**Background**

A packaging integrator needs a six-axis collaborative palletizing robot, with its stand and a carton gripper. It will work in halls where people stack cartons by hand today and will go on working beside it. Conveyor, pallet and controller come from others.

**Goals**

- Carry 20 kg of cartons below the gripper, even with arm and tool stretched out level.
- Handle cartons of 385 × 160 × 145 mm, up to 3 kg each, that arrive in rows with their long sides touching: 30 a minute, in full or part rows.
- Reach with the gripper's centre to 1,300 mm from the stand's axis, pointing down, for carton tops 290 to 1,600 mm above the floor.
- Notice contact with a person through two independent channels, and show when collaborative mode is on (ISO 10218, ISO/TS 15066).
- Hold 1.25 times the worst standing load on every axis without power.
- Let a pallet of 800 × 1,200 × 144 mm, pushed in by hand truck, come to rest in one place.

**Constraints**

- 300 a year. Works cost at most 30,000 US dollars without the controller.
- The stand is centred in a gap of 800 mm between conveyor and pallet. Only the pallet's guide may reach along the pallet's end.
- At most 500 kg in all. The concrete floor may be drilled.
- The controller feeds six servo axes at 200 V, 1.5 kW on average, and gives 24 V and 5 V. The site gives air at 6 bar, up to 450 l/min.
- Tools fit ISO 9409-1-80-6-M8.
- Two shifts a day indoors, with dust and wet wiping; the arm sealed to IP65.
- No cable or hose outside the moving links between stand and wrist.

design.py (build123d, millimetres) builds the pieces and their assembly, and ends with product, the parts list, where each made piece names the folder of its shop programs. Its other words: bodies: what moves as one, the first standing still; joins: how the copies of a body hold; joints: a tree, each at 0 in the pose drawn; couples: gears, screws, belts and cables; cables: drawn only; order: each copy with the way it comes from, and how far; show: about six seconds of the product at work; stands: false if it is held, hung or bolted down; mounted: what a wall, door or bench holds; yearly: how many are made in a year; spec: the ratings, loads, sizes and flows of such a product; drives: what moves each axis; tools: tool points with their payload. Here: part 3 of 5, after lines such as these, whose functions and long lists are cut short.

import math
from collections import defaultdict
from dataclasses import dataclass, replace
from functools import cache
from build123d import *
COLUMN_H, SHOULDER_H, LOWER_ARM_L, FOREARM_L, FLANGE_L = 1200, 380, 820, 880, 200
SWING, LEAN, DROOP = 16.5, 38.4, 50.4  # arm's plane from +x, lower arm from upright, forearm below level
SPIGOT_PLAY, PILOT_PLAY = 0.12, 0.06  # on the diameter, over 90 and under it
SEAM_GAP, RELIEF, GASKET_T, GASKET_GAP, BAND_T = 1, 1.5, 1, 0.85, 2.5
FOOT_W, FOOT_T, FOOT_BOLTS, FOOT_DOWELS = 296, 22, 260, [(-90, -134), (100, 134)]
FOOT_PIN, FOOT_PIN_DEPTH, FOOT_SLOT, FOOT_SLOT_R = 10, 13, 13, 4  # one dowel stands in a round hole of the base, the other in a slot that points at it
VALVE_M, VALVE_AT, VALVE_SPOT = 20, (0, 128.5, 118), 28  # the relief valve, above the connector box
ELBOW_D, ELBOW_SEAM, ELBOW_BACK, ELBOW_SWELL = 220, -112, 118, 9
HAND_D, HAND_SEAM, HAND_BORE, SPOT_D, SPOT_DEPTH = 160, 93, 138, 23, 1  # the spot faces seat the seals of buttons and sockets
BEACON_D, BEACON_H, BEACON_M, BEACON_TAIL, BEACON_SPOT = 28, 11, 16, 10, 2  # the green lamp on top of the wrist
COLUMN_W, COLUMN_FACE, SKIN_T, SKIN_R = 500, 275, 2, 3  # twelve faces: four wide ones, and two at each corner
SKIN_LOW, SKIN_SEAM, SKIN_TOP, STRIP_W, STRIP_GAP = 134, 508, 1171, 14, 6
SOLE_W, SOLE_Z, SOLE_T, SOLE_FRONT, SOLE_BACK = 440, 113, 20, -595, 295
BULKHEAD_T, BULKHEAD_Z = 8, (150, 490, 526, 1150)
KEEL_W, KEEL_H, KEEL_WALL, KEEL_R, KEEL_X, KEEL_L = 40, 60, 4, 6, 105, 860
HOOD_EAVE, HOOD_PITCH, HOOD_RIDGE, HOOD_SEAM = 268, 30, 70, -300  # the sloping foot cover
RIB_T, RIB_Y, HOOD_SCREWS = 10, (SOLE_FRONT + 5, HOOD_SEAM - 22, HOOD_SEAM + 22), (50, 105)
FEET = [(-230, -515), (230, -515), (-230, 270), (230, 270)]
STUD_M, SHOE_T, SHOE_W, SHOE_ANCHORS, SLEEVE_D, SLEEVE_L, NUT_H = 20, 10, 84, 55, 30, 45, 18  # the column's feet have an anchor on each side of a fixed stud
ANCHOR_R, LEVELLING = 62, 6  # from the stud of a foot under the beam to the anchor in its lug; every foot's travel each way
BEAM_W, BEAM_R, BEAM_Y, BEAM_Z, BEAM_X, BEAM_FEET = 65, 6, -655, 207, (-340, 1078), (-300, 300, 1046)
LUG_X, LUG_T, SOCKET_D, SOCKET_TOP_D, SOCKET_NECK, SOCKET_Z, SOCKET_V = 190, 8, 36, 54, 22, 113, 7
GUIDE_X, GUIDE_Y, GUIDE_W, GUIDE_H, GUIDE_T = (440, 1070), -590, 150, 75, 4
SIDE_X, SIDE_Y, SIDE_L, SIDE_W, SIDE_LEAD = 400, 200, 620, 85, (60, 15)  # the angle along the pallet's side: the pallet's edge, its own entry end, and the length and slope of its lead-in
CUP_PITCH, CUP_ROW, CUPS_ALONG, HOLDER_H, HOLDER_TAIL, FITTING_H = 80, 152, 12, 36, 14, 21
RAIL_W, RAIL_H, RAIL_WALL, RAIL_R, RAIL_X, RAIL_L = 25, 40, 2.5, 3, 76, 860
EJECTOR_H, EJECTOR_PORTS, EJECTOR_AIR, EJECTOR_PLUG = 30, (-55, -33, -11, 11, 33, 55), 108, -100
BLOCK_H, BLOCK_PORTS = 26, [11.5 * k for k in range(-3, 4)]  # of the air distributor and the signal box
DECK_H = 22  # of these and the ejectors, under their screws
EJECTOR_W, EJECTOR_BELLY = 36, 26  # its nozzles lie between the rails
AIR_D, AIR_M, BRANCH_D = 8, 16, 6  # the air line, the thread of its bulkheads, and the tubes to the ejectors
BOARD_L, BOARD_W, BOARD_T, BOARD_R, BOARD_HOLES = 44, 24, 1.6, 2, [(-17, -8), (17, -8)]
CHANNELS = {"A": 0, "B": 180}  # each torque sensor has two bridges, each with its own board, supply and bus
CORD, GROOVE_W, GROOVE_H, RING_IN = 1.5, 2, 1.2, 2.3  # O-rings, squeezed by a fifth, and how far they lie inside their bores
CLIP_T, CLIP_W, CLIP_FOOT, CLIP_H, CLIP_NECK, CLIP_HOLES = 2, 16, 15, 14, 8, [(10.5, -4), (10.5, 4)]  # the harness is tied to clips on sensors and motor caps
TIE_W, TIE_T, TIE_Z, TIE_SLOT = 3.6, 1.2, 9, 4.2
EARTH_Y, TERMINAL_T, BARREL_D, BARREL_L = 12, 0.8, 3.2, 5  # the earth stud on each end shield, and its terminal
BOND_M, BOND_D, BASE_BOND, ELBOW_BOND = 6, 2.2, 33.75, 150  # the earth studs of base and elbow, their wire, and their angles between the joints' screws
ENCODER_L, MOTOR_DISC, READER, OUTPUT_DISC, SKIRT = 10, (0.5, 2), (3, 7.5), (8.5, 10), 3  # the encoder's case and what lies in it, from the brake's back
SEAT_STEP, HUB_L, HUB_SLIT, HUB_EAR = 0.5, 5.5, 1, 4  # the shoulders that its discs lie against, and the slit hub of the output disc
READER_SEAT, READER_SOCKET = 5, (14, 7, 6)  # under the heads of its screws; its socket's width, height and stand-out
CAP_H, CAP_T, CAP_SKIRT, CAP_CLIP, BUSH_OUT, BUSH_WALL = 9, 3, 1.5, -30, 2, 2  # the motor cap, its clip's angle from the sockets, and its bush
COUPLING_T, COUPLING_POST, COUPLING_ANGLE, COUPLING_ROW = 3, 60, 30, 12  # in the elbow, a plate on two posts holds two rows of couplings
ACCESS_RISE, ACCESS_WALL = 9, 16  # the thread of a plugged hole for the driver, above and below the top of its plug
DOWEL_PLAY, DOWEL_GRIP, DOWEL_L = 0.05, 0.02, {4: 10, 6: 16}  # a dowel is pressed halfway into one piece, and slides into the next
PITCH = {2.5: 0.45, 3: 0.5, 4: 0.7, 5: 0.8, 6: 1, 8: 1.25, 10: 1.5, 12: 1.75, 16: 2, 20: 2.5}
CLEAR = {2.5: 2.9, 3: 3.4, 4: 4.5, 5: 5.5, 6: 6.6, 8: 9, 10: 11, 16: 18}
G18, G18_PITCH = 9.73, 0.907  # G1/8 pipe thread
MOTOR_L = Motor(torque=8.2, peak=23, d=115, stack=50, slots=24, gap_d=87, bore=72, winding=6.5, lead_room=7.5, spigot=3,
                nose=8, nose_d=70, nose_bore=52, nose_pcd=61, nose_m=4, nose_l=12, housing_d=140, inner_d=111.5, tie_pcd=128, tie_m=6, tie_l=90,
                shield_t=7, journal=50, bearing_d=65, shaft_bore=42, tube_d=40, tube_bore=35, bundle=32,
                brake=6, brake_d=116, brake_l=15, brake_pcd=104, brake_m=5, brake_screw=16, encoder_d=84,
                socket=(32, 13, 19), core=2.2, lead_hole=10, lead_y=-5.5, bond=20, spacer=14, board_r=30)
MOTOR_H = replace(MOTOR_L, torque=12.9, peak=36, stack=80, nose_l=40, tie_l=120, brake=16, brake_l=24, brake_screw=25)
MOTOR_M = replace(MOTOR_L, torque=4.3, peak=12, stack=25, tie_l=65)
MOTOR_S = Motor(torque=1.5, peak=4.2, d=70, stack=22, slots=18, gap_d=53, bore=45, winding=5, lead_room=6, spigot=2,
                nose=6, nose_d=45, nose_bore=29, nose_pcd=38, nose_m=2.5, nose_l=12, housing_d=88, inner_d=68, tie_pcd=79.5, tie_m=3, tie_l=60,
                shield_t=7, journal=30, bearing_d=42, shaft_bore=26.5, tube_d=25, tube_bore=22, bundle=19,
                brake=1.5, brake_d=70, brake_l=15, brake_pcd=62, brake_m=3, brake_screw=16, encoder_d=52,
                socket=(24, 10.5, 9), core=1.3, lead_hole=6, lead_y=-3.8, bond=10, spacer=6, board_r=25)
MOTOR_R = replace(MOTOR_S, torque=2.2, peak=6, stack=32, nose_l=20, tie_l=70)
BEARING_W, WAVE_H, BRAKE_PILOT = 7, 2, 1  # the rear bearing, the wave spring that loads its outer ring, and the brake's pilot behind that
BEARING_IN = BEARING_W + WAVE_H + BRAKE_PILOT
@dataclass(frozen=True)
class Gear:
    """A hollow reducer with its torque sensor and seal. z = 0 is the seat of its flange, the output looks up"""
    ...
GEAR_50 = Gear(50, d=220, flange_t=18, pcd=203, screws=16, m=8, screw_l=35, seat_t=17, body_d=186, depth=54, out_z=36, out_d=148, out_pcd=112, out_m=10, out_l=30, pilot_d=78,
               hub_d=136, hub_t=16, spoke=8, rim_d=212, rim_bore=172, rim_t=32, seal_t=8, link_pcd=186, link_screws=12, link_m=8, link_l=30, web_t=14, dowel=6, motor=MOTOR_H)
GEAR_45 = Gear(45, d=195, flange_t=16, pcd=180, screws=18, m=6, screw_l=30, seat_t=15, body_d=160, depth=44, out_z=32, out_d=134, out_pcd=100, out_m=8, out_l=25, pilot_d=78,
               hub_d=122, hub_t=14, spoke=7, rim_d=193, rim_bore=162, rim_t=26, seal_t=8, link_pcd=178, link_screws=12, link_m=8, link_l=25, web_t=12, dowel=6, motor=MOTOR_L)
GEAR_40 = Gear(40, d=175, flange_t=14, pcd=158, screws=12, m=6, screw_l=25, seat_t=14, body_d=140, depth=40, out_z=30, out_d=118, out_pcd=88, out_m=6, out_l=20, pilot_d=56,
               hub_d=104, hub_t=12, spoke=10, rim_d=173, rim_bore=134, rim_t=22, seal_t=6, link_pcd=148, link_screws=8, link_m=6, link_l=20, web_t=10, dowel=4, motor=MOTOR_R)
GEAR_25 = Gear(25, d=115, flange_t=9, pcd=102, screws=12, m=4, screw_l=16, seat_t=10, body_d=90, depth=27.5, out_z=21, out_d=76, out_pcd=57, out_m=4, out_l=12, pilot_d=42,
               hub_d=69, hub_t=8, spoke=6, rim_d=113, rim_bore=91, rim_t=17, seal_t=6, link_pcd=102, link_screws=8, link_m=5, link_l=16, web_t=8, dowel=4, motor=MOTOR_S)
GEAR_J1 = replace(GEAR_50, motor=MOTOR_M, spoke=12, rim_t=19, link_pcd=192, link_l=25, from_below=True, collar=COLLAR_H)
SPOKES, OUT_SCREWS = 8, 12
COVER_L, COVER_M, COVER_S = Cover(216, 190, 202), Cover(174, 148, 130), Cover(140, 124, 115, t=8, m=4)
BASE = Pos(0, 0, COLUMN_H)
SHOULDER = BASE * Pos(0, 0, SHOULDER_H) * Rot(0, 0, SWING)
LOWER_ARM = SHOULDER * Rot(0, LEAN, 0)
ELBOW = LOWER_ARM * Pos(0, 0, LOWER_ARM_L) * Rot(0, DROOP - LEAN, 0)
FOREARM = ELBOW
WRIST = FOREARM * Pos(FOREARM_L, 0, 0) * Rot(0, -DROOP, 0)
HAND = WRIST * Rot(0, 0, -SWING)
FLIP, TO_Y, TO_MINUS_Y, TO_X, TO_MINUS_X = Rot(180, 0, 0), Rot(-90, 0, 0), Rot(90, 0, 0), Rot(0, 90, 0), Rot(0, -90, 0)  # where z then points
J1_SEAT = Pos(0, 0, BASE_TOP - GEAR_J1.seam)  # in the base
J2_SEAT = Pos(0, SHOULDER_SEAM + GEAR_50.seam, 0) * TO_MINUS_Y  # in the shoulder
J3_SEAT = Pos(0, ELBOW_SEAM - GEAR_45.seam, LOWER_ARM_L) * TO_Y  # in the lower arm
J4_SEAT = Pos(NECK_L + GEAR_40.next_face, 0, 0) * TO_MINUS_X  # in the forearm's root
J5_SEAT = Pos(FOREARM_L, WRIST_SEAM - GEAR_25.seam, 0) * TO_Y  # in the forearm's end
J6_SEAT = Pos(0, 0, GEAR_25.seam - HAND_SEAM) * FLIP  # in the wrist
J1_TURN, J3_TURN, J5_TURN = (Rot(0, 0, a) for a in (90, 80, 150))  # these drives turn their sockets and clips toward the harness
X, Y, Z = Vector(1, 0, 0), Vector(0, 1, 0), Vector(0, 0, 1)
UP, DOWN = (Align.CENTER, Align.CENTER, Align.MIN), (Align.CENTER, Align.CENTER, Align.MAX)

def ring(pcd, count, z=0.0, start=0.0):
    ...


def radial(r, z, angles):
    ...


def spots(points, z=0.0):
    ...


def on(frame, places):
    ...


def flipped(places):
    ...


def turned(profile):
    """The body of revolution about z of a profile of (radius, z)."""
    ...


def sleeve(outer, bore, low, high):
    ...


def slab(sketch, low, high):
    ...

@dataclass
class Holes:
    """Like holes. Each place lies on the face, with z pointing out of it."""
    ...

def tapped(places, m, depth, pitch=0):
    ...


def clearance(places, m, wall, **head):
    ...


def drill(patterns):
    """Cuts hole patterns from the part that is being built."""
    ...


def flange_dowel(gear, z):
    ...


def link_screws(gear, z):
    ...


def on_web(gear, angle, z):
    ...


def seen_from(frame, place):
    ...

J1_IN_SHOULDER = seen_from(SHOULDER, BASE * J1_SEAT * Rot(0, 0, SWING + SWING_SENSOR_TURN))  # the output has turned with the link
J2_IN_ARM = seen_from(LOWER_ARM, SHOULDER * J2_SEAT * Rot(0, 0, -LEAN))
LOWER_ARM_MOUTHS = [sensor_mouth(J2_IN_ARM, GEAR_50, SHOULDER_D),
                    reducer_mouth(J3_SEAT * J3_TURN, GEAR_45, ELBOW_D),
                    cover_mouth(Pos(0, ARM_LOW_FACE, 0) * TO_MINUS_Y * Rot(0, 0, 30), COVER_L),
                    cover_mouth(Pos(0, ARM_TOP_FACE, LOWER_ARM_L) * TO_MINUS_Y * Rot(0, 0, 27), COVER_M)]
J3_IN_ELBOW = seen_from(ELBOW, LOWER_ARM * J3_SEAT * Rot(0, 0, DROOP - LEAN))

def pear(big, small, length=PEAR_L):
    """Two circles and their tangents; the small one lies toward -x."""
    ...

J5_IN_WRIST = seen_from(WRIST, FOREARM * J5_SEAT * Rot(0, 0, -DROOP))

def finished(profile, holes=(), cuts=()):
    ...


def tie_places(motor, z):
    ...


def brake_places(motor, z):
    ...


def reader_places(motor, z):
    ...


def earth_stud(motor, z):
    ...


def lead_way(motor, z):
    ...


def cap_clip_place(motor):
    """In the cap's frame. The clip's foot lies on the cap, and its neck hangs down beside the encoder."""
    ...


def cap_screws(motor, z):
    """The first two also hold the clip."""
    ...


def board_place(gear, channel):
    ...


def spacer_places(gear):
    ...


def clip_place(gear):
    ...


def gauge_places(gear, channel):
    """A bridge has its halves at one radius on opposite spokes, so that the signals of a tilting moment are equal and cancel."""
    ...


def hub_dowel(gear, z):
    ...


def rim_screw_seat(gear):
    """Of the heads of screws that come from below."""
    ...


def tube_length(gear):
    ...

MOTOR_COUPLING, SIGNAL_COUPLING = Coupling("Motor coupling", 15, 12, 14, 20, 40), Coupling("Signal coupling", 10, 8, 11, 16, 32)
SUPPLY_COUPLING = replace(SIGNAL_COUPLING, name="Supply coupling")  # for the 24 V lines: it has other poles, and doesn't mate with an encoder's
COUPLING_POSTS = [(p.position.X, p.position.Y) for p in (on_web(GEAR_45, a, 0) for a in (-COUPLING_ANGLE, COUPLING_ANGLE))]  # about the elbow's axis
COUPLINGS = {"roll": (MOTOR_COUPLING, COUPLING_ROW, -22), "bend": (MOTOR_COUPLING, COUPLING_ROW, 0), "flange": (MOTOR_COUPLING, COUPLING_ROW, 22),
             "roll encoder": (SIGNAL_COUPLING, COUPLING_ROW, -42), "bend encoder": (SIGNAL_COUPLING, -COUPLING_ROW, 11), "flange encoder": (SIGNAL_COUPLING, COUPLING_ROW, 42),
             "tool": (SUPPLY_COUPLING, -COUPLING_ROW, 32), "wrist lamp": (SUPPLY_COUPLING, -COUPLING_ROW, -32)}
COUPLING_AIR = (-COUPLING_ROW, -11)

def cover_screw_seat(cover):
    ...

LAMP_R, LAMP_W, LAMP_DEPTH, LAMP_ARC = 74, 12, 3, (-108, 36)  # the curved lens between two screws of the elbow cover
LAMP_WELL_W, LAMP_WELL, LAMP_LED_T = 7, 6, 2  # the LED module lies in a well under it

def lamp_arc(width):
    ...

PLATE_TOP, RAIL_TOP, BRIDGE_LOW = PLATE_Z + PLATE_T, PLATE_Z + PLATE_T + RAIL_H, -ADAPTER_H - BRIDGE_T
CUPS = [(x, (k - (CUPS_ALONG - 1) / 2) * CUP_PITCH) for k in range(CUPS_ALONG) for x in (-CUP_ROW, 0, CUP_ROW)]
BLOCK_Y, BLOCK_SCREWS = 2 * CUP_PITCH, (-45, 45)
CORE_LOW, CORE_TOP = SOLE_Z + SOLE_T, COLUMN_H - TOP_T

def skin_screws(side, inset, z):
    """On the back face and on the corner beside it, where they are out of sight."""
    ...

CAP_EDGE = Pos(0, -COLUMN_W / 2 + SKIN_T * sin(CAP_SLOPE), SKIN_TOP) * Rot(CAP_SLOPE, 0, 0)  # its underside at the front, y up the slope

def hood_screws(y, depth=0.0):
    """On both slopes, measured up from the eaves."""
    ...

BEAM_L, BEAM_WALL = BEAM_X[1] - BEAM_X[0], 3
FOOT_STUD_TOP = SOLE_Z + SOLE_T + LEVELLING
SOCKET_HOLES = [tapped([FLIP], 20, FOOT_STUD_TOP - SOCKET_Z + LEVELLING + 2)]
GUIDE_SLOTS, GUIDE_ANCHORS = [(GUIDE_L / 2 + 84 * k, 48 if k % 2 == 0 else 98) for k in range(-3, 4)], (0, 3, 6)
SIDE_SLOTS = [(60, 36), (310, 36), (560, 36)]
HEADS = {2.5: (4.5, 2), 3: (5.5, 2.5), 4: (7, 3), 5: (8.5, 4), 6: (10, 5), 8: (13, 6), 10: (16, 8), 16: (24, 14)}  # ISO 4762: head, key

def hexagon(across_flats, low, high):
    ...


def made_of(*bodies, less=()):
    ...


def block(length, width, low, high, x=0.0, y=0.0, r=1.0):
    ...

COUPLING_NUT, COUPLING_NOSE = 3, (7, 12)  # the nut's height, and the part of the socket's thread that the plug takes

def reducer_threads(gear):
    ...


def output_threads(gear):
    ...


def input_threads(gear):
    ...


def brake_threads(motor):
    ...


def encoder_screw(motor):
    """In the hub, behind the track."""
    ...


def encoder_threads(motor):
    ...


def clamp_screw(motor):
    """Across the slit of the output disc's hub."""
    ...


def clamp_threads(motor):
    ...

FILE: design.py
def make_output_disc(motor):
    """The half of its hub that has the ears is cut free of the disc, and slit."""
    r, low, top = motor.tube_seat / 2, OUTPUT_DISC[1], OUTPUT_DISC[1] + HUB_L
    with BuildPart() as wheel:
        add(sleeve(motor.encoder_d, 0, *OUTPUT_DISC))
        add(sleeve(2 * r + 4, 0, low, top))
        add(block(10, 2 * HUB_EAR, low, top, r + 2))
        with Locations((0, 0, low)):
            Box(r + 8, 2 * r + 6, 0.6, align=(Align.MIN, Align.CENTER, Align.MIN), mode=Mode.SUBTRACT)
            Box(r + 8, HUB_SLIT, HUB_L, align=(Align.MIN, Align.CENTER, Align.MIN), mode=Mode.SUBTRACT)
        add(sleeve(2 * r + 0.04, 0, 0, top), mode=Mode.SUBTRACT)
        drill([Holes([clamp_screw(motor)], CLEAR[2.5], HUB_EAR), Holes([clamp_screw(motor)], 2.5, 2 * HUB_EAR + 1)])
    return wheel.part


def reader_threads(motor):
    return [tapped(cap_screws(motor, ENCODER_L), 2.5, 7.5)]


def reader_socket(motor):
    """The middle of its mouth."""
    return Vector(motor.case_d / 2 + READER_SOCKET[2], 0, 0.5 + READER_SOCKET[1] / 2)


def make_encoder_reader(motor):
    """A case with the two reading boards in it; its skirt centres it on the brake, and a pocket at +x takes its socket."""
    r, skirt, bore, hole = motor.case_d / 2, (motor.brake_d + PILOT_PLAY) / 2, motor.case_bore / 2, motor.journal / 2 + 5.5
    profile = [(skirt, -SKIRT, 0.4), (r, -SKIRT), (r, ENCODER_L - CAP_SKIRT), (r - CAP_SKIRT, ENCODER_L - CAP_SKIRT), (r - CAP_SKIRT, ENCODER_L, 0.3),
               (bore, ENCODER_L, 0.3), (bore, READER[1]), (hole, READER[1]), (hole, READER[0]), (bore, READER[0]), (bore, 0), (skirt, 0)]
    heads, (width, height, _) = (HEADS[3][0] + 0.5, ENCODER_L - READER_SEAT), READER_SOCKET
    pocket = Pos(r, 0, reader_socket(motor).Z) * Box(4, width + 0.2, height + 0.2, mode=Mode.PRIVATE)
    return finished(profile, [clearance(reader_places(motor, ENCODER_L), 3, ENCODER_L, counterbore=heads), *reader_threads(motor)], [pocket])


def make_encoder_socket():
    """Its mouth lies at the origin and looks toward +x; a rib in it keys the plug."""
    width, height, out = READER_SOCKET
    mouth = made_of(block(2 * out, width - 2, 1 - height / 2, height / 2 - 1, r=0.3), less=[block(2 * out, 1.5, height / 2 - 2, height, y=2.5, r=0.3)])
    return made_of(block(out + 2, width, -height / 2, height / 2, -out / 2 - 1, r=0.5), less=[mouth])


def make_lip_seal(gear):
    """Its rubber case is 0.3 larger than its bore."""
    r, lip, t = gear.seal_d / 2 + 0.15, gear.rim_d / 2 - 0.3, gear.seal_t
    return turned([(r, 0), (r, t, 0.4), (lip + 1.5, t), (lip, 2), (lip + 1.2, 1), (lip + 2.6, t - 1.8), (r - 1.8, t - 1.8), (r - 1.8, 0)])


def make_strain_gauge():
    return block(4, 5, 0, 0.6, r=0.5)


def bulkhead_fitting(thread, tail, collar, height, bore, depth):
    """A socket or fitting that screws into a wall at z = 0, with a mouth on each side."""
    return turned([(bore / 2, -tail), (thread / 2, -tail, 0.5), (thread / 2, 0), (collar / 2, 0), (collar / 2, 4, 0.5), (thread / 2, 4), (thread / 2, height, 0.5),
                   (bore / 2, height), (bore / 2, height - depth), (0, height - depth), (0, 4 - tail), (bore / 2, 4 - tail)])


def make_power_socket():
    return bulkhead_fitting(32, 12, 38, 30, 26, 10)


def make_signal_socket():
    return bulkhead_fitting(25, 12, 30, 24, 20, 9)


def make_tool_socket():
    return bulkhead_fitting(16, 12, 20, 18, 11, 8)


def make_air_bulkhead():
    return made_of(sleeve(AIR_M, 0, -16, 20), hexagon(19, 0, 5), less=[sleeve(AIR_D + 0.2, 0, -17, 21)])


def make_teach_button():
    return turned([(0, -20), (8, -20), (8, 0), (10.5, 0), (10.5, 2, 0.8), (6.5, 2), (6.5, 4, 0.6), (0, 4)])


def make_relief_valve():
    """A light spring holds its disc on the seat; the air leaves through six holes under the hood."""
    r, collar = VALVE_M / 2, VALVE_SPOT / 2 - 1
    body = turned([(7.5, -10), (r, -10, 0.5), (r, 0), (collar, 0), (collar, 2), (r, 2), (r, 17), (12, 17), (12, 22, -2), (0, 22), (0, 16.5), (7.5, 16.5)])
    spanner = made_of(hexagon(22, 2, 8), less=[sleeve(VALVE_M - 2, 0, 0, 9)])
    return made_of(body, spanner, less=[place * sleeve(6.5, 0, 0, 5) for place in radial(6, 12.5, range(30, 360, 60))])


# The regulator's plate lies on the column's back, under two screws of the left skins; its tubes run up and down beside these
REGULATOR = Pos(-COLUMN_FACE / 4, COLUMN_W / 2, sum(BULKHEAD_Z[1:3]) / 2) * TO_Y
REGULATOR_T, REGULATOR_X, REGULATOR_OUT, REGULATOR_H = 2, -35, 22, 36  # its plate, the tubes' line from the screws and from the skin, and half its height
REGULATOR_PORTS = [(REGULATOR * Pos(REGULATOR_X, side * REGULATOR_H, REGULATOR_OUT)).position for side in (1, -1)]  # in below, out above


def make_air_regulator():
    x, out, end = REGULATOR_X, REGULATOR_OUT, REGULATOR_H
    line, pitch = Pos(x, 0, out) * TO_Y, (BULKHEAD_Z[2] - BULKHEAD_Z[1]) / 2
    plate, body, knob = block(63, 52, 0, REGULATOR_T, -23.5), block(40, 44, 1, 42, x), Pos(x, 0, 0) * sleeve(34, 0, 41, 76)
    gauge = Pos(x - 19, 0, out) * TO_MINUS_X * sleeve(26, 0, 0, 12)
    bores = [line * sleeve(AIR_D + 0.2, 0, low, high) for low, high in ((-end - 1, -20), (20, end + 1))]
    return made_of(plate, body, knob, gauge, line * sleeve(14, 0, -end, end), less=[*bores, *(p * sleeve(5, 0, -1, REGULATOR_T + 1) for p in spots([(0, -pitch), (0, pitch)]))])


def make_lamp_module():
    return slab(lamp_arc(LAMP_WELL_W - 1), 0, LAMP_LED_T)


def make_wrist_lamp():
    return turned([(0, -BEACON_TAIL), (BEACON_M / 2, -BEACON_TAIL, 0.5), (BEACON_M / 2, 0), (BEACON_D / 2, 0), (BEACON_D / 2, BEACON_H, 2 - BEACON_H), (0, BEACON_H)])


def make_backup_battery():
    return block(50, 30, -17, 0, r=6)


CUP_H = 49
CUP_LIP, MIDDLE_CUP = PLATE_TOP - HOLDER_TAIL - CUP_H, CUPS.index((0, CUP_PITCH / 2))


def make_suction_cup():
    """Bellows of 2.5 folds under a G1/8 fitting, whose seat lies on z = 0."""
    outside = [(G18 / 2, 7.5), (G18 / 2, 0), (7.5, 0), (7.5, -10), (18.4, -17), (18.4, -19), (11, -25), (18.4, -31), (18.4, -33), (11, -40), (20, -CUP_H)]
    return turned([*outside, (18, -CUP_H), (8.6, -40), (16, -32), (8.6, -25), (16, -18), (2, -11), (2, 7.5)])


def make_cup_holder():
    """A hollow M14 x 1 stem with G1/8 at both ends, and a flow valve between them; z = 0 lies on the plate."""
    return made_of(sleeve(14, 0, -HOLDER_TAIL, HOLDER_H), hexagon(17, 0, 6), less=[turned(
        [(0, -HOLDER_TAIL - 1), (G18 / 2, -HOLDER_TAIL - 1), (G18 / 2, 9 - HOLDER_TAIL), (3, 9 - HOLDER_TAIL), (3, HOLDER_H - 8), (G18 / 2, HOLDER_H - 8), (G18 / 2, HOLDER_H + 1), (0, HOLDER_H + 1)])])


def make_push_in_fitting():
    return turned([(3, -6), (G18 / 2, -6), (G18 / 2, 0), (7.5, 0), (7.5, 5), (6.9, 5), (6.9, 18.5), (5.5, 18.5), (5.5, FITTING_H), (4.1, FITTING_H), (4.1, 3), (3, 3)])


def make_ejector():
    """Valves, three nozzles in a row, silencer and vacuum switch on a six-way block; it lies across both rails."""
    ports = [Pos(x, 0, 0) for x in EJECTOR_PORTS]
    with BuildPart() as ejector:
        add(block(2 * RAIL_X + 20, EJECTOR_W, 0, DECK_H, r=3))
        add(block(2 * RAIL_X - RAIL_W - 4, EJECTOR_W, -EJECTOR_BELLY, 0, r=3))
        add(block(2 * RAIL_X - 20, 20, DECK_H, EJECTOR_H - 6, r=3))
        add(Pos(0, 0, 10) * TO_MINUS_X * turned([(0, RAIL_X + 6), (9.5, RAIL_X + 6), (9.5, RAIL_X + 48, 2), (0, RAIL_X + 48)]))
        add(block(36, 20, 1, 19, RAIL_X + 26))
        with Locations(*ports, *spots([(EJECTOR_AIR, 0), (EJECTOR_PLUG, 0)])):
            add(sleeve(13, 0, 15, EJECTOR_H))
        drill([Holes(on(Pos(0, 0, EJECTOR_H), ports), 8.2, 16), Holes(spots([(EJECTOR_AIR, 0), (EJECTOR_PLUG, 0)], EJECTOR_H), 6.2, 12), clearance(spots([(-RAIL_X, 0), (RAIL_X, 0)], DECK_H), 5, DECK_H)])
    return ejector.part


def make_distributor(feed):
    """For air or for signals: six ways out along its top, and the way in amid them."""
    ports = spots([(0, y) for y in BLOCK_PORTS], BLOCK_H)
    with BuildPart() as body:
        add(block(22, 104, 0, DECK_H, r=3))
        with Locations(*ports):
            Cylinder(5.4, 6, align=DOWN)
        drill([Holes(ports, BRANCH_D + 0.2, 12), Holes(spots([(0, 0)], BLOCK_H), feed + 0.2, 12), clearance(spots([(0, y) for y in BLOCK_SCREWS], DECK_H), 5, DECK_H)])
    return body.part


SPINDLE_LOW = 10


def make_levelling_foot():
    """Its lug, as thick as the pallet stop, points toward -x. The spindle turns in it."""
    bell = turned([(0, 0), (41, 0), (41, 8), (36, 17, -8), (13, 26), (0, 26)])
    return made_of(bell, slab(pear(42, 18, ANCHOR_R), 0, GUIDE_T), less=[Pos(-ANCHOR_R, 0, 0) * sleeve(13, 0, -1, GUIDE_T + 1), sleeve(20.2, 0, SPINDLE_LOW, 27)])


def make_foot_spindle():
    return made_of(turned([(0, SPINDLE_LOW), (10, SPINDLE_LOW, -4), (10, FOOT_STUD_TOP, 1), (0, FOOT_STUD_TOP)]), hexagon(22, 30, 42))


SHOE_STUD_TOP, SHOE_HOLES = CORE_LOW + NUT_H + LEVELLING + 3, [(-SHOE_ANCHORS, 0), (SHOE_ANCHORS, 0)]


def make_anchor_foot():
    """Plate, bell and stud are one welded piece, so that it takes a pull without play."""
    half = slab(pear(SHOE_W / 2, 18, SHOE_ANCHORS), 0, SHOE_T)
    bell = turned([(0, SHOE_T), (38, SHOE_T), (34, 18, -8), (13, 27), (STUD_M / 2, 30), (STUD_M / 2, SHOE_STUD_TOP, 1), (0, SHOE_STUD_TOP)])
    return made_of(half, Rot(0, 0, 180) * half, bell, less=[place * sleeve(13, 0, -1, SHOE_T + 1) for place in spots(SHOE_HOLES)])


def make_foot_sleeve():
    """A long nut with two flats; the sole stands on it."""
    return made_of(turned([(STUD_M / 2, -SLEEVE_L), (SLEEVE_D / 2, -SLEEVE_L, 3), (SLEEVE_D / 2, 0), (STUD_M / 2, 0)]), less=[block(SLEEVE_D, 10, -30, -16, y=y) for y in (-18.5, 18.5)])


def make_floor_anchor(plate):
    """Stud, washer and nut on a plate of that thickness. The stud goes 70 into the concrete, and is drawn down to the floor only"""
    return made_of(sleeve(12, 0, -plate, 22), sleeve(24, 0, 0, 2.5), hexagon(19, 2.5, 13))


# ================================================================ what goes where, and in which order
PIECES, PLACES, BODIES, JOINS = {}, defaultdict(dict), defaultdict(list), []


def made(material, finish, *names):
    PIECES.update({name: {"folder": name.lower().replace(" ", "_"), "material": material, "finish": finish} for name in names})


def bought(name, sold_as, material, finish, grams, threads=()):
    PIECES[name] = {"bought": sold_as, "material": material, "finish": finish, "grams": grams, "threads": list(threads)}


def thread(male, d, pitch, start, end):
    return {"male": male, "d": d, "pitch": pitch, "from": [0, 0, start], "to": [0, 0, end]}


def threads_of(patterns):
    return [t for holes in patterns for t in holes.threads()]


made("aluminium A356", "white paint", "Base", "Shoulder housing", "Lower arm", "Elbow housing", "Forearm", "Wrist housing", "Forearm cover")
made("aluminium 6061-T6", "white paint", "Large cover", "Elbow cover", "Wrist cover", "Flange housing")
made("aluminium 5052-H32", "grey anodised aluminium", "Battery plate", "Connector plate", "Bottom plate")
made("acrylic", "opal white plastic", "Lamp lens")
made("aluminium 5052-H32", "aluminium", "Rating plate", "Coupling plate")
made("aluminium 6061-T6", "aluminium", *(f"{frame} motor housing" for frame in ("Heavy", "Large", "Medium", "Long", "Small")), "Large end shield", "Small end shield")  # bare, for the earth
made("acetal (POM)", "natural white plastic", "Large harness bush", "Small harness bush")
made("aluminium 6061-T6", "aluminium", "Large motor cap", "Small motor cap", "Gripper adapter", "Gripper bridge", "Gripper post", "Gripper plate")
made("aluminium 6063-T6", "aluminium", "Gripper rail", *(f"{joint} cable tube" for joint in ("Swing", "Shoulder", "Elbow", "Roll", "Wrist")))
made("steel C45", "steel", "Heavy rotor shaft", "Large rotor shaft", "Medium rotor shaft", "Long rotor shaft", "Small rotor shaft")
made("alloy steel 42CrMo4", "steel", "Swing torque sensor", *(f"Torque sensor {size}" for size in (50, 45, 40, 25)))
made("FR4", "green", "Sensor board")
made("rubber NBR", "light grey rubber", "Large cover gasket", "Elbow cover gasket", "Wrist cover gasket", "Forearm cover gasket", "Box gasket", "Bottom gasket")
made("rubber EPDM", "#26339c rubber", "Column seam strip", "Cap seam strip", "Foot seam gasket")
made("rubber EPDM", "#1f2d52 rubber", "Base band")
made("rubber EPDM", "#39444f rubber", "Elbow band")
made("stainless steel 303", "stainless steel", "Tool flange")
made("stainless steel 304", "stainless steel", "Harness clip", "Harness arm")
made("stainless steel 304", "brushed stainless steel", "Column core", "Column top", "Column sole", "Column keel", "Column bulkhead", "Column cap", "Foot rib", "Front foot cover",
     "Rear foot cover", "Guide beam", "Beam end cap", "Beam end boss", "Beam lug", "Foot socket", "Pallet stop", "Pallet side guide", *(f"{level} {side} skin" for level in ("Upper", "Lower") for side in ("right", "left")))

PIECES["Foot socket"]["threads"] = threads_of(SOCKET_HOLES)


@dataclass(frozen=True)
class Rating:
    """A reducer's data sheet; torques in N m."""
    kind: str
    input: str
    ratio: int
    efficiency: float
    nominal: float  # for its life, at its rated speed
    average: float  # the most that it may carry all day; of the cycloidal unit, at a mean of 6 rpm
    peak: float  # in starting and stopping
    tilting: float  # on its output bearing
    grams: tuple  # housing, output, input


# Sizes 45, 40 and 25 have the stock units' flange, body and bolt circles. All are ordered with a motor adaptation: a spigot and six threads on the back,
# a slot for a dowel in both flange and output, a pilot bore and a seat for the cable tube in the output, and an input end that suits the rotor shaft.
# The lip seals are made to order
REDUCERS = {50: Rating("cycloidal reducer, hollow unit 220", "Eccentric shaft", 161, 0.75, 1250, 1640, 2500, 3400, (10900, 3800, 600)),
            45: Rating("strain wave reducer, hollow unit 45", "Wave generator", 160, 0.6, 402, 630, 882, 1127, (6800, 2100, 550)),
            40: Rating("strain wave reducer, hollow unit 40", "Wave generator", 160, 0.6, 294, 451, 647, 849, (5630, 1540, 265)),
            25: Rating("strain wave reducer, hollow unit 25 high-torque", "Wave generator", 160, 0.6, 87, 140, 229, 258, (1428, 450, 170))}
for gear in (GEAR_50, GEAR_45, GEAR_40, GEAR_25):
    data = REDUCERS[gear.size]
    unit = (f"{data.kind}, {data.ratio} to 1, {data.nominal} N m ({data.average} average, {data.peak} peak),"
            f" with motor adaptation and a roller output bearing for a tilting moment of {data.tilting}")
    bought(f"Reducer housing {gear.size}", unit, "alloy steel", "grey steel", data.grams[0], threads_of(reducer_threads(gear)))
    bought(f"Reducer output {gear.size}", unit, "bearing steel", "bright steel", data.grams[1], threads_of(output_threads(gear)))
    bought(f"{data.input} {gear.size}", unit, "alloy steel", "bright steel", data.grams[2], threads_of(input_threads(gear)))
    bought(f"Lip seal {gear.size}", f"rotary shaft seal {gear.rim_d} x {gear.seal_d} x {gear.seal_t}, nbr", "rubber NBR", "black rubber", round(gear.rim_d * gear.seal_t / 30))
    PIECES[f"Rim seal {gear.size}"] = {"bought": f"ORING {gear.rim_d - 2 * CORD:g}x{CORD}"}
PIECES["Flange seal"] = {"bought": f"ORING {HAND_BORE - 2 * CORD:g}x{CORD}"}
PIECES.update({f"Dowel {d}x{length}": {"bought": f"ISO2338 {d}x{length}"} for d, length in DOWEL_L.items()})

# The motors are wound to order for 200 V, the heavy, the long and the small one on longer stacks than stock. Brakes and encoders are ordered to suit the shafts
FRAMES = {MOTOR_H: "Heavy", MOTOR_L: "Large", MOTOR_M: "Medium", MOTOR_R: "Long", MOTOR_S: "Small"}
LEAD_BUNDLE, GUIDE_LOOP = 9, 28  # the roll drive's two leads; a tie that is closed wider than the harness, which turns freely in it
TIES = {MOTOR_L.bundle: "Large cable tie", MOTOR_S.bundle: "Small cable tie", LEAD_BUNDLE: "Lead tie", GUIDE_LOOP: "Guide loop"}
for motor, grams in ((MOTOR_H, (1755, 185, 1062)), (MOTOR_L, (1097, 185, 683)), (MOTOR_M, (549, 185, 367)), (MOTOR_R, (262, 50, 143)), (MOTOR_S, (180, 50, 103))):
    size, unit = FRAMES[motor], f"frameless servo motor {motor.d} x {motor.stack}, bore {motor.bore}, {motor.torque} N m, 200 V winding with thermistor"
    bought(f"{size} stator", unit, "laminated silicon steel", "steel", grams[0])
    bought(f"{size} end winding", unit, "copper, potted", "copper", grams[1])
    bought(f"{size} rotor", unit, "steel ring with neodymium magnets", "nickel", grams[2])
BRAKES = {MOTOR_H.brake: "Heavy", MOTOR_L.brake: "Large", MOTOR_S.brake: "Small"}
for motor, grams in ((MOTOR_H, (1180, 215)), (MOTOR_L, (690, 185)), (MOTOR_S, (255, 48))):
    brake = f"spring-applied brake {motor.brake} N m, 24 V, flat hollow type, bore {motor.journal}"
    bought(f"{BRAKES[motor.brake]} brake body", brake, "mild steel S235", "zinc steel", grams[0], threads_of(brake_threads(motor)))
    bought(f"{BRAKES[motor.brake]} brake disc", brake, "steel hub, disc with linings", "black linings", grams[1])
for motor, amps, push, grams in ((MOTOR_L, 20, 100, (215, 70, 22)), (MOTOR_S, 7, 40, (72, 26, 10))):
    size = motor.size
    encoder = (f"inductive dual encoder {motor.case_d}, bores {motor.shaft_seat:g} and {motor.tube_seat:g}, for motor and output, each absolute 20 bit with its own reader,"
               " battery-backed multi-turn, thermistor input, 5 V")
    bought(f"{size} encoder reader", encoder, "aluminium 6061-T6", "aluminium", grams[0], threads_of(reader_threads(motor)))
    bought(f"{size} encoder motor disc", encoder, "mild steel S235", "green laminate on steel", grams[1], threads_of(encoder_threads(motor)))
    bought(f"{size} encoder output disc", encoder, "aluminium 6061-T6", "green laminate on aluminium", grams[2], threads_of(clamp_threads(motor)))
    bought(f"{size} motor socket", f"latching socket with two keyed mouths: phases and earth, 250 V {amps} A, and the brake's pair", "PA6-GF30", "black plastic", amps // 2)
    bought(f"{size} lead bush", f"insulating bush for a {motor.lead_hole} mm hole, {motor.shield_t} long", "silicone", "black rubber", motor.lead_hole / 40)
    bought(f"{size} wave spring", f"wave spring washer for a bearing of {motor.bearing_d}, {2 * WAVE_H} free, {push} N at {WAVE_H}", "spring steel", "bright steel", push / 35)
bought("Encoder socket", "keyed latching socket, 6 poles and screen, 30 V 1 A", "PA6-GF30", "black plastic", 1)
for bundle, name in TIES.items():
    bought(name, f"nylon harness tie {TIE_W} wide, {20 * (bundle // 5) + 80} long, 180 N", "PA66", "natural white nylon", 0.6)
    PIECES[name]["flexible"] = True
for motor, code, grams in ((MOTOR_L, 6810, (17, 35)), (MOTOR_S, 6806, (8, 16))):
    for race, share in zip(("inner", "outer"), grams):
        bought(f"{motor.size} bearing {race} ring", f"deep groove ball bearing {code}-2RS, {motor.journal} x {motor.bearing_d} x {BEARING_W}", "bearing steel 100Cr6", "bright steel", share)

bought("Strain gauge", "silicon strain gauge, shear half bridge, 1000 ohm, gauge factor 130, under its cover coat", "polyimide", "#c87820 plastic", 0.1)
for m, name in ((3, "Earth"), (BOND_M, "Bonding")):
    bought(f"{name} terminal", f"crimp ring terminal M{m}, uninsulated, 0.3-1.5 mm2", "copper, tinned", "tin", m / 6)
    PIECES[f"{name} washer"] = {"bought": f"DIN137 M{m}"}
bought("Coupling post", f"spacer sleeve 10 x 5.3 x {COUPLING_POST}", "aluminium 6061-T6", "aluminium", 9)
for coupling, poles, grams in ((MOTOR_COUPLING, "M-coded, 5 poles and earth, 630 V 8 A", (16, 18)), (SIGNAL_COUPLING, "6 poles, 30 V 2 A", (6, 7)), (SUPPLY_COUPLING, "4 poles, 30 V 3 A", (6, 7))):
    kind, (low, top) = f"M{coupling.m} x 1, screened and keyed, {poles}", COUPLING_NOSE
    bought(f"{coupling.name} socket", f"panel socket with cable clamp, {kind}", "brass C360", "nickel", grams[0], [thread(True, coupling.m, 1, 0, top)])
    bought(f"{coupling.name} plug", f"cable plug, {kind}", "brass C360", "nickel", grams[1], [thread(False, coupling.m, 1, low, top)])
    bought(coupling.nut_name, f"panel nut M{coupling.m} x 1", "brass C360", "nickel", coupling.m / 8, [thread(False, coupling.m, 1, 0, COUPLING_NUT)])
bought("Relief valve", f"housing relief valve M{VALVE_M} x 1.5 with sealing ring and breathing membrane, opens at 0.1 bar, passes 1000 l/min at 0.25 bar", "PA6-GF30", "black plastic", 9,
       [thread(True, VALVE_M, 1.5, 0, -10)])
bought("Air regulator", f"air regulator 0.5 to 7 bar, 600 l/min, push-in for {AIR_D} mm tube, with gauge, lockable knob and mounting plate", "PBT-GF30", "dark grey plastic", 300)
bought("Lamp module", "green LED module 24 V 1 W on an aluminium board, with resistors, lead and keyed plug", "aluminium 5052-H32", "green", 2)
bought("Wrist lamp", f"green LED panel lamp M{BEACON_M} x 1, 24 V 0.5 W, with resistor, sealing ring and keyed plug", "PC", "#58c890 plastic", 8, [thread(True, BEACON_M, 1, 0, -BEACON_TAIL)])
bought("Long spacer", "spacer sleeve 5 x 2.7 x 14", "brass C360", "nickel", 1.6)
bought("Short spacer", "spacer sleeve 5 x 2.7 x 6", "brass C360", "nickel", 0.7)
bought("Backup battery", "lithium battery pack 3.6 V 5 Ah for the encoders, with protection, plug and adhesive pad", "lithium cells in a sleeve", "blue plastic", 40)
bought("Power socket", "circular connector M32, 250 V, 12 poles of 20 A, 24 of 7 A and a leading earth pole on its shell, sealed panel socket with cable clamp", "brass C360", "nickel", 110,
       [thread(True, 32, 1.5, 0, -12)])
bought("Signal socket", "circular connector M25, 37 poles, 60 V 3 A, sealed panel socket with cable clamp", "brass C360", "nickel", 60, [thread(True, 25, 1.5, 0, -12)])
bought("Tool socket", "circular connector M16, 8 poles, 60 V 3 A, sealed panel socket with cable clamp", "brass C360", "nickel", 22, [thread(True, 16, 1, 0, -12)])
bought("Air bulkhead", f"push-in bulkhead union M{AIR_M} x 1 for {AIR_D} mm tube, with sealing ring", "brass C360", "nickel", 34, [thread(True, AIR_M, 1, 0, -16)])
bought("Teach button", "panel push button M16, 24 V 0.5 A, sealed", "stainless steel 304", "#303030 plastic", 16, [thread(True, 16, 1, 0, -14)])
bought("Suction cup", "bellows suction cup 40 mm, 2.5 folds, polyurethane, G1/8 male, 42 N", "TPU", "#2f9e4f plastic", 17, [thread(True, G18, G18_PITCH, 0, 7.5)])
bought("Cup holder", "suction cup holder M14 x 1, G1/8 female at both ends, with a flow valve that shuts at 25 l/min and then passes 3", "aluminium 6061-T6", "aluminium", 18,
       [thread(True, 14, 1, 0, -HOLDER_TAIL), thread(False, G18, G18_PITCH, -HOLDER_TAIL, 9 - HOLDER_TAIL), thread(False, G18, G18_PITCH, HOLDER_H, HOLDER_H - 8)])
bought("Push-in fitting", "push-in fitting G1/8 for 8 mm tube", "PBT-GF30", "black plastic", 9, [thread(True, G18, G18_PITCH, 0, -6)])
bought("Ejector", "three-stage vacuum ejector, nozzle 1.2, draws 100 l/min on 63 l/min of air at 4 bar, with 24 V 1 W valves, check valve and vacuum switch, six ports",
       "PA6-GF30", "black plastic", 260)
bought("Air distributor", f"push-in manifold, one tube of {AIR_D} mm to six of {BRANCH_D}", "PBT-GF30", "black plastic", 45)
bought("Signal box", "IO-Link hub, six M8 ports, 24 V 2 A", "PBT-GF30", "dark grey plastic", 70)
SWIVEL_FOOT = "levelling foot 84 with anchor lug and a spindle M20 x 100 that turns in it, stainless"
bought("Levelling foot", SWIVEL_FOOT, "stainless steel 304", "stainless steel", 730)
bought("Foot spindle", SWIVEL_FOOT, "stainless steel 304", "stainless steel", 330, [thread(True, 20, 2.5, FOOT_STUD_TOP, 45)])
FIXED_FOOT = f"anchor foot with a {SHOE_T} mm plate, two anchor holes, fixed stud M20 and levelling sleeve, stainless, rated 20 kN in compression and 10 kN in tension"
bought("Anchor foot", FIXED_FOOT, "stainless steel 304", "stainless steel", 1450, [thread(True, STUD_M, PITCH[STUD_M], SHOE_STUD_TOP, 45)])
bought("Foot sleeve", FIXED_FOOT, "stainless steel 304", "stainless steel", 135, [thread(False, STUD_M, PITCH[STUD_M], 0, -SLEEVE_L)])
bought("Floor anchor", "wedge anchor M12 x 100 with washer and nut", "stainless steel 304", "stainless steel", 50)
bought("Column anchor", "wedge anchor M12 x 110 with washer and nut, 8 kN in tension in C20/25", "stainless steel 304", "stainless steel", 55)
PIECES.update({"Lock nut": {"bought": "ISO4035 M20"}, "Foot nut": {"bought": "ISO4032 M20"}, "Foot washer": {"bought": "ISO7089 M16"}, "Foot dowel": {"bought": "ISO2338 10x24"}, "Tool dowel": {"bought": "ISO2338 8x16"}})
STANDARDS = {"Cap screw": "ISO4762", "Button screw": "ISO7380", "Countersunk screw": "ISO10642", "Hexagon bolt": "ISO4017", "Set screw": "ISO4026"}


def fit(name, body, *places):
    """Sets copies of a piece on a body, and gives their names."""
    names = [f"{name}-{len(PLACES[name]) + k + 1}" for k in range(len(places))]
    PLACES[name].update(zip(names, places))
    BODIES[body] += names
    return names


def copies(name, piece):
    return [place * piece for place in PLACES[name].values()]


def join(how, others, to):
    JOINS.extend([other, to[0], how] for other in others)
    return others


def up(place):
    return Plane(place).z_dir


def put(names, way=None, travel=0):
    return [{"put": names, "from": way, "travel": travel} if travel else {"put": names}]


def put_along_own_axis(names, travel, side=1):
    """One step for each way that the copies point."""
    ways = defaultdict(list)
    for name in names:
        ways[tuple(round(side * v, 6) for v in up(PLACES[name.rpartition("-")[0]][name]))].append(name)
    return [step for way, same in ways.items() for step in put(same, way, travel)]


def group(name, steps, way=None, travel=0):
    return [{"group": name, "steps": steps}, *put(["@" + name], way, travel)]


def screws(body, places, m, length, kind="Cap screw", depth=0, path=()):
    """Screws at their places, driven in from depth outside their own length, or brought there along a path.
    Those of arm and gripper, but for the earth screws, get a sealing thread locker."""
    name = f"{kind} M{m}x{length}"
    PIECES[name] = {"bought": f"{STANDARDS[kind]} M{m}x{length}", "finish": "zinc steel"}
    names = fit(name, body, *places)
    return [{"put": names, "path": path}] if path else put_along_own_axis(names, length + m + 2 + depth)


def dowels(body, d, places, piece, depth=0):
    """Pressed halfway into the piece, on whose face the places lie."""
    length = DOWEL_L[d]
    return put(join("press", fit(f"Dowel {d}x{length}", body, *(p * Pos(0, 0, -length / 2) for p in places)), piece), up(places[0]), length + depth)


def earth_steps(body, stud, name, m, depth=0):
    """Terminal, spring washer and screw, on bare metal."""
    steps = put(fit(f"{name} terminal", body, stud), up(stud), 10 + depth) + put(fit(f"{name} washer", body, stud * Pos(0, 0, TERMINAL_T)), up(stud), 10 + depth)
    return steps + screws(body, [stud * Pos(0, 0, TERMINAL_T + 0.5)], m, 2 * m, depth=depth)


@dataclass
class Joint:
    """One axis: seat is its reducer in the link that holds it, out the same frame turned with the output."""
    name: str
    gear: Gear
    holder: str
    seat: Location
    driven: str
    out: Location
    tube: str
    limits: tuple  # from the pose, about the reducer's z
    speed: float
    tied: float = 0  # the size of the tie or guide loop on the motor's cap

    rear = property(lambda j: j.seat * Pos(0, 0, -j.gear.depth) * FLIP)
    cap = property(lambda j: j.rear * Pos(0, 0, j.gear.motor.brake_back + ENCODER_L))
    rotor = property(lambda j: j.name + " rotor")


J1 = Joint("swing", GEAR_J1, "frame", BASE * J1_SEAT * J1_TURN, "shoulder", SHOULDER * J1_IN_SHOULDER, "Swing", (-210 - SWING - 90, 210 - SWING - 90), 80, MOTOR_L.bundle)
J2 = Joint("shoulder", GEAR_50, "shoulder", SHOULDER * J2_SEAT, "lower arm", LOWER_ARM * J2_IN_ARM, "Shoulder", (LEAN - 180, LEAN + 180), 80)
J3 = Joint("elbow", GEAR_45, "lower arm", LOWER_ARM * J3_SEAT * J3_TURN, "elbow", ELBOW * J3_IN_ELBOW, "Elbow", (LEAN - DROOP - 247, LEAN - DROOP + 67), 120, GUIDE_LOOP)
J4 = Joint("roll", GEAR_40, "forearm", FOREARM * J4_SEAT, "elbow", ELBOW * J4_SEAT, "Roll", (-210, 210), 130, LEAD_BUNDLE)
J5 = Joint("bend", GEAR_25, "forearm", FOREARM * J5_SEAT * J5_TURN, "wrist", WRIST * J5_IN_WRIST, "Wrist", (DROOP - 90 - 180, DROOP - 90 + 180), 180, GUIDE_LOOP)
J6 = Joint("flange", GEAR_25, "wrist", WRIST * J6_SEAT, "hand", HAND * J6_SEAT, "Wrist", (-210 - SWING, 210 - SWING), 180)
JOINTS = [J1, J2, J3, J4, J5, J6]
BASE_STUD = J1.seat * ring(GEAR_J1.pcd, 1, -GEAR_J1.seat_t, BASE_BOND)[0] * Rot(0, 180, 0)
ELBOW_STUD = J3.out * on_web(GEAR_45, ELBOW_BOND, GEAR_45.web_back) * Rot(0, 0, -90)
COUPLING = J3.out * Pos(0, 0, GEAR_45.web_back + COUPLING_POST)
LAMP = LOWER_ARM * LOWER_ARM_MOUTHS[3].at * Pos(0, 0, GASKET_GAP)
DRIVES, COUPLES, CLIPS = [], [], {}


def clip_steps(joint, end, body, place, bundle, way, name="Harness clip", neck=None):
    clip = fit(name, body, place)
    CLIPS[joint.name, end] = (TIES[bundle], body, neck or place, clip)
    return put(clip, way, 25)


def tie_step(joint, end):
    name, body, place, clip = CLIPS[joint.name, end]
    return [{"put": join("tie", fit(name, body, place), clip), "in_place": "tied"}]


def cap_clip_steps(joint, place, *other):
    """The clip on a motor's cap, under two of the cap's screws."""
    steps = clip_steps(joint, "cap", joint.holder, joint.cap * place, joint.tied, up(joint.rear), *other)
    return steps + screws(joint.holder, on(joint.cap, cap_screws(joint.gear.motor, CAP_H + CLIP_T)[:2]), 2.5, CAP_H + CLIP_T + 5)

def drive_unit(joint):
    """Reducer, cable tube, motor, brake, encoder and cap, built and run in on the bench."""
    gear, motor, rear, still, spins, data = joint.gear, joint.gear.motor, joint.rear, joint.holder, joint.rotor, REDUCERS[joint.gear.size]
    frame, size, back = FRAMES[motor], motor.size, up(joint.rear)
    clear, at_back, at_brake = motor.cap_back + 10, rear * Pos(0, 0, motor.back), rear * Pos(0, 0, motor.brake_back)

    cam, output = fit(f"{data.input} {gear.size}", spins, joint.seat), fit(f"Reducer output {gear.size}", joint.driven, joint.out)
    tube = join("glue", fit(f"{joint.tube} cable tube", joint.driven, joint.out * Pos(0, 0, gear.tube_top)), output)
    steps = put(fit(f"Reducer housing {gear.size}", still, joint.seat) + output + cam) + put(tube, back, tube_length(gear))

    shaft = fit(f"{frame} rotor shaft", spins, rear)
    rotor = join("glue", fit(f"{frame} rotor", spins, rear), shaft)
    steps += group(joint.rotor, put(shaft) + put(rotor, back, clear), back, clear)
    steps += screws(spins, on(rear, ring(motor.nose_pcd, 6, motor.nose + motor.nose_grip)), motor.nose_m, motor.nose_l, depth=motor.length)

    housing = fit(f"{frame} motor housing", still, rear)
    stator = join("glue", fit(f"{frame} stator", still, rear), housing)
    windings = fit(f"{frame} end winding", still, rear * Pos(0, 0, motor.start) * FLIP, rear * Pos(0, 0, motor.start + motor.stack))
    socket = join("glue", fit(f"{size} motor socket", still, rear * Pos(0, 0, motor.housing_l - motor.socket[1])), housing)
    steps += group(joint.name + " stator", put(housing) + put(stator + windings, -back, clear) + put(socket, back, 20), back, clear)

    shield, seat = fit(f"{size} end shield", still, rear * Pos(0, 0, motor.housing_l)), at_back * Pos(0, 0, -BEARING_IN)
    steps += put(shield, back, clear) + put(fit(f"{size} bearing inner ring", spins, seat) + fit(f"{size} bearing outer ring", still, seat), back, clear)
    steps += screws(still, on(rear, tie_places(motor, motor.back)), motor.tie_m, motor.tie_l)
    steps += put(join("press", fit(f"{size} lead bush", still, rear * lead_way(motor, motor.back)), shield), back, 15)
    steps += earth_steps(still, rear * earth_stud(motor, motor.back), "Earth", 3)
    steps += put(fit(f"{size} wave spring", still, seat * Pos(0, 0, BEARING_W)), back, clear)
    steps += put(fit(f"{BRAKES[motor.brake]} brake body", still, at_back) + fit(f"{BRAKES[motor.brake]} brake disc", spins, at_back), back, clear)
    steps += screws(still, on(at_back, brake_places(motor, motor.brake_seat)), motor.brake_m, motor.brake_screw, depth=motor.brake_l)  # these press the wave spring home

    steps += put(fit(f"{size} encoder motor disc", spins, at_brake), back, 25) + screws(spins, [at_brake * encoder_screw(motor)], 3, 4, "Set screw", 10)
    reader, turns = fit(f"{size} encoder reader", still, at_brake), joint.out * seen_from(joint.seat, at_brake)
    plug = put(join("glue", fit("Encoder socket", still, at_brake * Pos(reader_socket(motor))), reader), Plane(rear).x_dir, 10)
    steps += group(joint.name + " reader", put(reader) + plug, back, 25) + screws(still, on(at_brake, reader_places(motor, READER_SEAT)), 3, 10, depth=ENCODER_L)
    steps += put(join("clamp", fit(f"{size} encoder output disc", joint.driven, turns), tube), back, 25) + screws(joint.driven, [turns * clamp_screw(motor)], 2.5, 2 * HUB_EAR)
    cap = fit(f"{size} motor cap", still, joint.cap)
    steps += group(joint.name + " cap", put(cap) + put(join("press", fit(f"{size} harness bush", still, joint.cap), cap), -back, 20), back, 20)
    steps += screws(still, on(joint.cap, cap_screws(motor, CAP_H)[2 * bool(joint.tied):]), 2.5, CAP_H + 5)
    if joint.tied and joint is not J1:  # the swing's arm reaches past the reducer's pilot, and follows in the base
        steps += cap_clip_steps(joint, cap_clip_place(motor))
    if joint is J4:  # no cover opens here, so its two leads are plugged in, tied and looped now, and are fed forward through the tube
        steps += tie_step(joint, "cap")

    gain = data.ratio * data.efficiency
    DRIVES.append({"joint": joint.name, "by": stator + rotor, "rated": round(min(gain * motor.torque, data.average)), "peak": round(min(gain * motor.peak, data.peak)),
                   "speed": joint.speed, "brake": True})
    COUPLES.append({"follows": joint.rotor, "drive": joint.name, "ratio": -data.ratio, "between": cam + output, "unit": True})
    return steps


def drive_steps(joint, link):
    """The drive unit goes into its link, onto a dowel; the lip seal follows."""
    gear, way = joint.gear, up(joint.seat)
    steps = dowels(joint.holder, gear.dowel, on(joint.seat, flange_dowel(gear, 0)), link, gear.seam)
    steps += group(joint.name + " drive", drive_unit(joint), way, tube_length(gear) + 30)
    steps += screws(joint.holder, on(joint.seat, ring(gear.pcd, gear.screws, gear.flange_t)), gear.m, gear.screw_l, depth=gear.seam)
    return steps + put(join("press", fit(f"Lip seal {gear.size}", joint.holder, joint.seat * Pos(0, 0, gear.rim_low)), link), way, 20)


def sensor_unit(joint):
    """The torque sensor with its gauges, dowels and O-ring. The hub's dowel is pressed in first, with the bare hub on an anvil; it slides into a slot in the reducer's output."""
    gear, out, way, moves = joint.gear, joint.out, up(joint.out), joint.driven
    sensor = fit("Swing torque sensor" if joint is J1 else f"Torque sensor {gear.size}", moves, out)
    steps = put(sensor) + dowels(moves, gear.dowel, on(out, flipped(hub_dowel(gear, gear.out_z))), sensor)
    steps += put(join("glue", fit("Strain gauge", moves, *(p for channel in CHANNELS for p in on(out, gauge_places(gear, channel)))), sensor), way, 30)
    steps += dowels(moves, gear.dowel, [out * on_web(gear, 0, gear.rim_top)], sensor)
    return steps + put(fit(f"Rim seal {gear.size}", moves, out * Pos(0, 0, gear.ring_z)), way, gear.rim_t)


def board_steps(joint):
    """The harness clip and the two boards, on the sensor's hub."""
    gear, motor, out, way, moves = joint.gear, joint.gear.motor, joint.out, up(joint.out), joint.driven
    clip, boards = out * clip_place(gear), [out * board_place(gear, channel) for channel in CHANNELS]
    steps = clip_steps(joint, "sensor", moves, clip, motor.bundle, way) + screws(moves, on(clip, spots(CLIP_HOLES, CLIP_T)), 2.5, 6, depth=15)
    steps += put(fit("Short spacer" if motor.size == "Small" else "Long spacer", moves, *on(out, spacer_places(gear))), way, 25)
    steps += put(fit("Sensor board", moves, *boards), way, 25)
    return steps + screws(moves, [p for board in boards for p in on(board, spots(BOARD_HOLES, BOARD_T))], 2.5, motor.spacer + 6)


def hub_screw_steps(joint, **way_in):
    gear = joint.gear
    return screws(joint.driven, on(joint.out, ring(gear.out_pcd, OUT_SCREWS, gear.hub_top)), gear.out_m, gear.out_l, **way_in)


def joint_steps(joint, link):
    steps = drive_steps(joint, link) + group(joint.name + " sensor", sensor_unit(joint), up(joint.out), 40)
    return steps + hub_screw_steps(joint, depth=15) + board_steps(joint)


def link_screw_steps(joint, **way_in):
    gear = joint.gear
    places = flipped(link_screws(gear, rim_screw_seat(gear))) if gear.from_below else link_screws(gear, gear.web_back)
    return screws(joint.driven, on(joint.out, places), gear.link_m, gear.link_l, **way_in)


def neck_steps(joint, link, frame, access, band):
    """The holes for the driver are plugged, and the band is bonded round the neck."""
    steps = screws(joint.driven, [frame * p * Pos(0, 0, -ACCESS_RISE) for p in access.places], access.d, 8, "Set screw", ACCESS_RISE)
    return steps + [{"put": join("glue", fit(band, joint.driven, joint.out * Pos(0, 0, joint.gear.next_end)), link), "in_place": "wound"}]


def coupling_steps():
    """Every line that goes on into the forearm is parted here, behind the elbow's cover. The sockets of the lower loom go into the plate before this is screwed down."""
    way, along, top = up(COUPLING), Plane(COUPLING).x_dir, COUPLING * Pos(0, 0, COUPLING_T)
    unit, plugs = put(fit("Coupling plate", "elbow", COUPLING)) + put(fit("Air bulkhead", "elbow", top * Pos(*COUPLING_AIR)), way, 25), []
    for coupling in (MOTOR_COUPLING, SIGNAL_COUPLING, SUPPLY_COUPLING):
        places = spots([at for kind, *at in COUPLINGS.values() if kind is coupling])
        unit += put(fit(f"{coupling.name} socket", "elbow", *on(COUPLING, places)), -way, 20) + put(fit(coupling.nut_name, "elbow", *on(top, places)), way, 15)
        plugs += put(fit(f"{coupling.name} plug", "elbow", *on(COUPLING, places)), way, 15)
    steps = put(fit("Coupling post", "elbow", *on(COUPLING, spots(COUPLING_POSTS, -COUPLING_POST))), way, ELBOW_BACK - ELBOW_SEAM)
    steps += [{"group": "coupling", "steps": unit}, {"put": ["@coupling"], "path": [5 * way, -30 * along, (ELBOW_BACK + 60) * way]}]
    return steps + screws("elbow", on(top, spots(COUPLING_POSTS)), 5, COUPLING_POST + 10, depth=ELBOW_BACK) + plugs


def lid_steps(body, at, name, gasket, holes, seat, m, length, kind="Cap screw"):
    """A gasket, the cover on it, and its screws. The elbow's cover gets its lamp first, and is sealed by the lens's glue."""
    lid = at * Pos(0, 0, GASKET_GAP)
    cover = fit(name, body, lid)
    if name == "Elbow cover":
        lamp = [step for piece, depth in (("Lamp module", LAMP_WELL), ("Lamp lens", LAMP_DEPTH)) for step in put(join("glue", fit(piece, body, lid * Pos(0, 0, COVER_M.t - depth)), cover), up(at), 10)]
        closed = group("lamp", put(cover) + lamp, up(at), 45)
    else:
        closed = put(cover, up(at), 45)
    return put(fit(gasket, body, at), up(at), 45) + closed + screws(body, on(lid * Pos(0, 0, seat), holes), m, length, kind, 6)


def cover_steps(body, at, name, cover):
    return lid_steps(body, at, name, name + " gasket", ring(cover.pcd, 6), cover_screw_seat(cover), cover.m, 4 * cover.m - 4)


def column_steps():
    """The welded frame on its feet, then the cladding. A stop of the stretched arm pulls at the column's feet. These are anchored first, to a template;
    the frame is lowered onto their sleeves, levelled, and clamped by their nuts."""
    sole = fit("Column sole", "frame", Pos(0, 0, SOLE_Z))
    core = join("weld", fit("Column core", "frame", Pos(0, 0, (CORE_LOW + CORE_TOP) / 2)), sole)
    keels = fit("Column keel", "frame", *(Pos(x, (SOLE_FRONT + SOLE_BACK) / 2, SOLE_Z - KEEL_H / 2) for x in (-KEEL_X, KEEL_X)))
    steps = put(sole) + put(join("weld", keels, sole), -Z, 40) + put(core, Z, 40)
    for z in BULKHEAD_Z:
        steps += put(join("weld", fit("Column bulkhead", "frame", Pos(0, 0, z - BULKHEAD_T / 2)), core), Z, COLUMN_H - z)
    top = join("weld", fit("Column top", "frame", Pos(0, 0, CORE_TOP)), core)
    ribs = join("weld", fit("Foot rib", "frame", *(Pos(0, y + RIB_T / 2, 0) * TO_MINUS_Y for y in RIB_Y)), sole)
    steps += put(top, Z, 40) + put(ribs, Z, 60)

    def on_beam(x, side=1):
        return Location(Plane((x, BEAM_Y, BEAM_Z), x_dir=Y, z_dir=side * X))

    beam = fit("Guide beam", "frame", Pos(sum(BEAM_X) / 2, BEAM_Y, BEAM_Z) * Rot(45, 0, 0) * Rot(0, 0, 90))
    lugs = join("weld", join("weld", fit("Beam lug", "frame", *(on_beam(x - LUG_T / 2) for x in (-LUG_X, LUG_X))), beam), ribs)
    caps = join("weld", fit("Beam end cap", "frame", on_beam(BEAM_X[0], -1), on_beam(BEAM_X[1])), beam)
    boss = join("weld", fit("Beam end boss", "frame", on_beam(BEAM_X[1] + BEAM_WALL)), caps[1:])
    sockets = join("weld", fit("Foot socket", "frame", *(Pos(x, BEAM_Y, SOCKET_Z) for x in BEAM_FEET)), beam)
    steps += group("guide", put(beam) + put(lugs, -X, LUG_X - BEAM_X[0] + 20) + put_along_own_axis(caps, 20) + put(boss, X, 20) + put(sockets, -Z, 30), -Y, 40)

    feet = [Pos(x, BEAM_Y, 0) * Rot(0, 0, 90) for x in BEAM_FEET]
    for k, foot in enumerate(feet):
        unit = fit("Levelling foot", "frame", foot) + fit("Foot spindle", "frame", foot)
        steps += group(f"foot {k + 1}", put(unit) + put(fit("Lock nut", "frame", foot * Pos(0, 0, SOLE_Z - 10)), Z, 40), -Z, 35)
    anchored = put(fit("Anchor foot", "frame", *spots(FEET))) + put(fit("Foot sleeve", "frame", *spots(FEET, SOLE_Z)), Z, SHOE_STUD_TOP - SOLE_Z + SLEEVE_L + 5)
    anchored += put(fit("Column anchor", "frame", *(p for foot in spots(FEET) for p in on(foot, spots(SHOE_HOLES, SHOE_T)))), Z, 70)
    steps = anchored + group("column", steps, Z, SHOE_STUD_TOP - SOLE_Z + 5) + put(fit("Foot nut", "frame", *spots(FEET, CORE_LOW)), Z, SHOE_STUD_TOP - CORE_LOW + 5)

    for side, name, turn in ((1, "right", 0), (-1, "left", 180)):
        steps += put(fit(f"Lower {name} skin", "frame", Pos()), side * X, COLUMN_W / 2 + 20)
        upper = fit(f"Upper {name} skin", "frame", Pos())
        cap = join("weld", fit("Column cap", "frame", Rot(0, 0, turn)), upper)
        steps += group(name + " cladding", put(upper) + put(cap, Z, 30), side * X, COLUMN_W / 2 + 20)
        places = [p for z in BULKHEAD_Z for p in skin_screws(side, 0, z)]
        if side < 0:  # two of these also hold the air regulator
            steps += put(fit("Air regulator", "frame", REGULATOR), Y, 20)
            for k in (2, 4):
                places[k] = places[k] * Pos(0, 0, REGULATOR_T)
        steps += screws("frame", places, 4, 10, "Button screw")
    for turn in (Rot(), Rot(0, 0, 180)):
        wall = turn * Pos(0, -COLUMN_W / 2, SKIN_LOW) * Rot(0, 0, 180)
        slope = turn * CAP_EDGE * Pos(0, 1, SKIN_T) * Rot(0, 0, 180) * TO_MINUS_Y
        steps += put(join("glue", fit("Column seam strip", "frame", wall), upper), Plane(wall).y_dir, 8)
        steps += put(join("glue", fit("Cap seam strip", "frame", slope), cap), Plane(slope).y_dir, 8)

    hood = fit("Rear foot cover", "frame", Pos())
    steps += put(hood, Z, COLUMN_H) + put(join("glue", fit("Foot seam gasket", "frame", Pos(0, HOOD_SEAM + STRIP_GAP / 2, 0) * TO_MINUS_Y), hood), Z, 300)
    steps += put(fit("Front foot cover", "frame", Pos()), Z, 300) + screws("frame", [p for y in RIB_Y for p in hood_screws(y)], 6, 12, "Hexagon bolt")
    stop, along = Pos(GUIDE_X[0], GUIDE_Y, 0), Pos(SIDE_X - SIDE_W, SIDE_Y, 0) * Rot(0, 0, -90)
    anchors = on(stop, spots([GUIDE_SLOTS[k] for k in GUIDE_ANCHORS], GUIDE_T)) + on(along, spots(SIDE_SLOTS, GUIDE_T)) + [foot * Pos(-ANCHOR_R, 0, GUIDE_T) for foot in feet]
    steps += put(fit("Pallet stop", "frame", stop), Z, 100) + put(fit("Pallet side guide", "frame", along), Z, 100)
    steps += put(fit("Floor anchor", "frame", *anchors), Z, 70)
    return steps + put(join("press", fit("Foot dowel", "frame", *spots(FOOT_DOWELS, COLUMN_H - FOOT_PIN_DEPTH)), top), Z, 20)
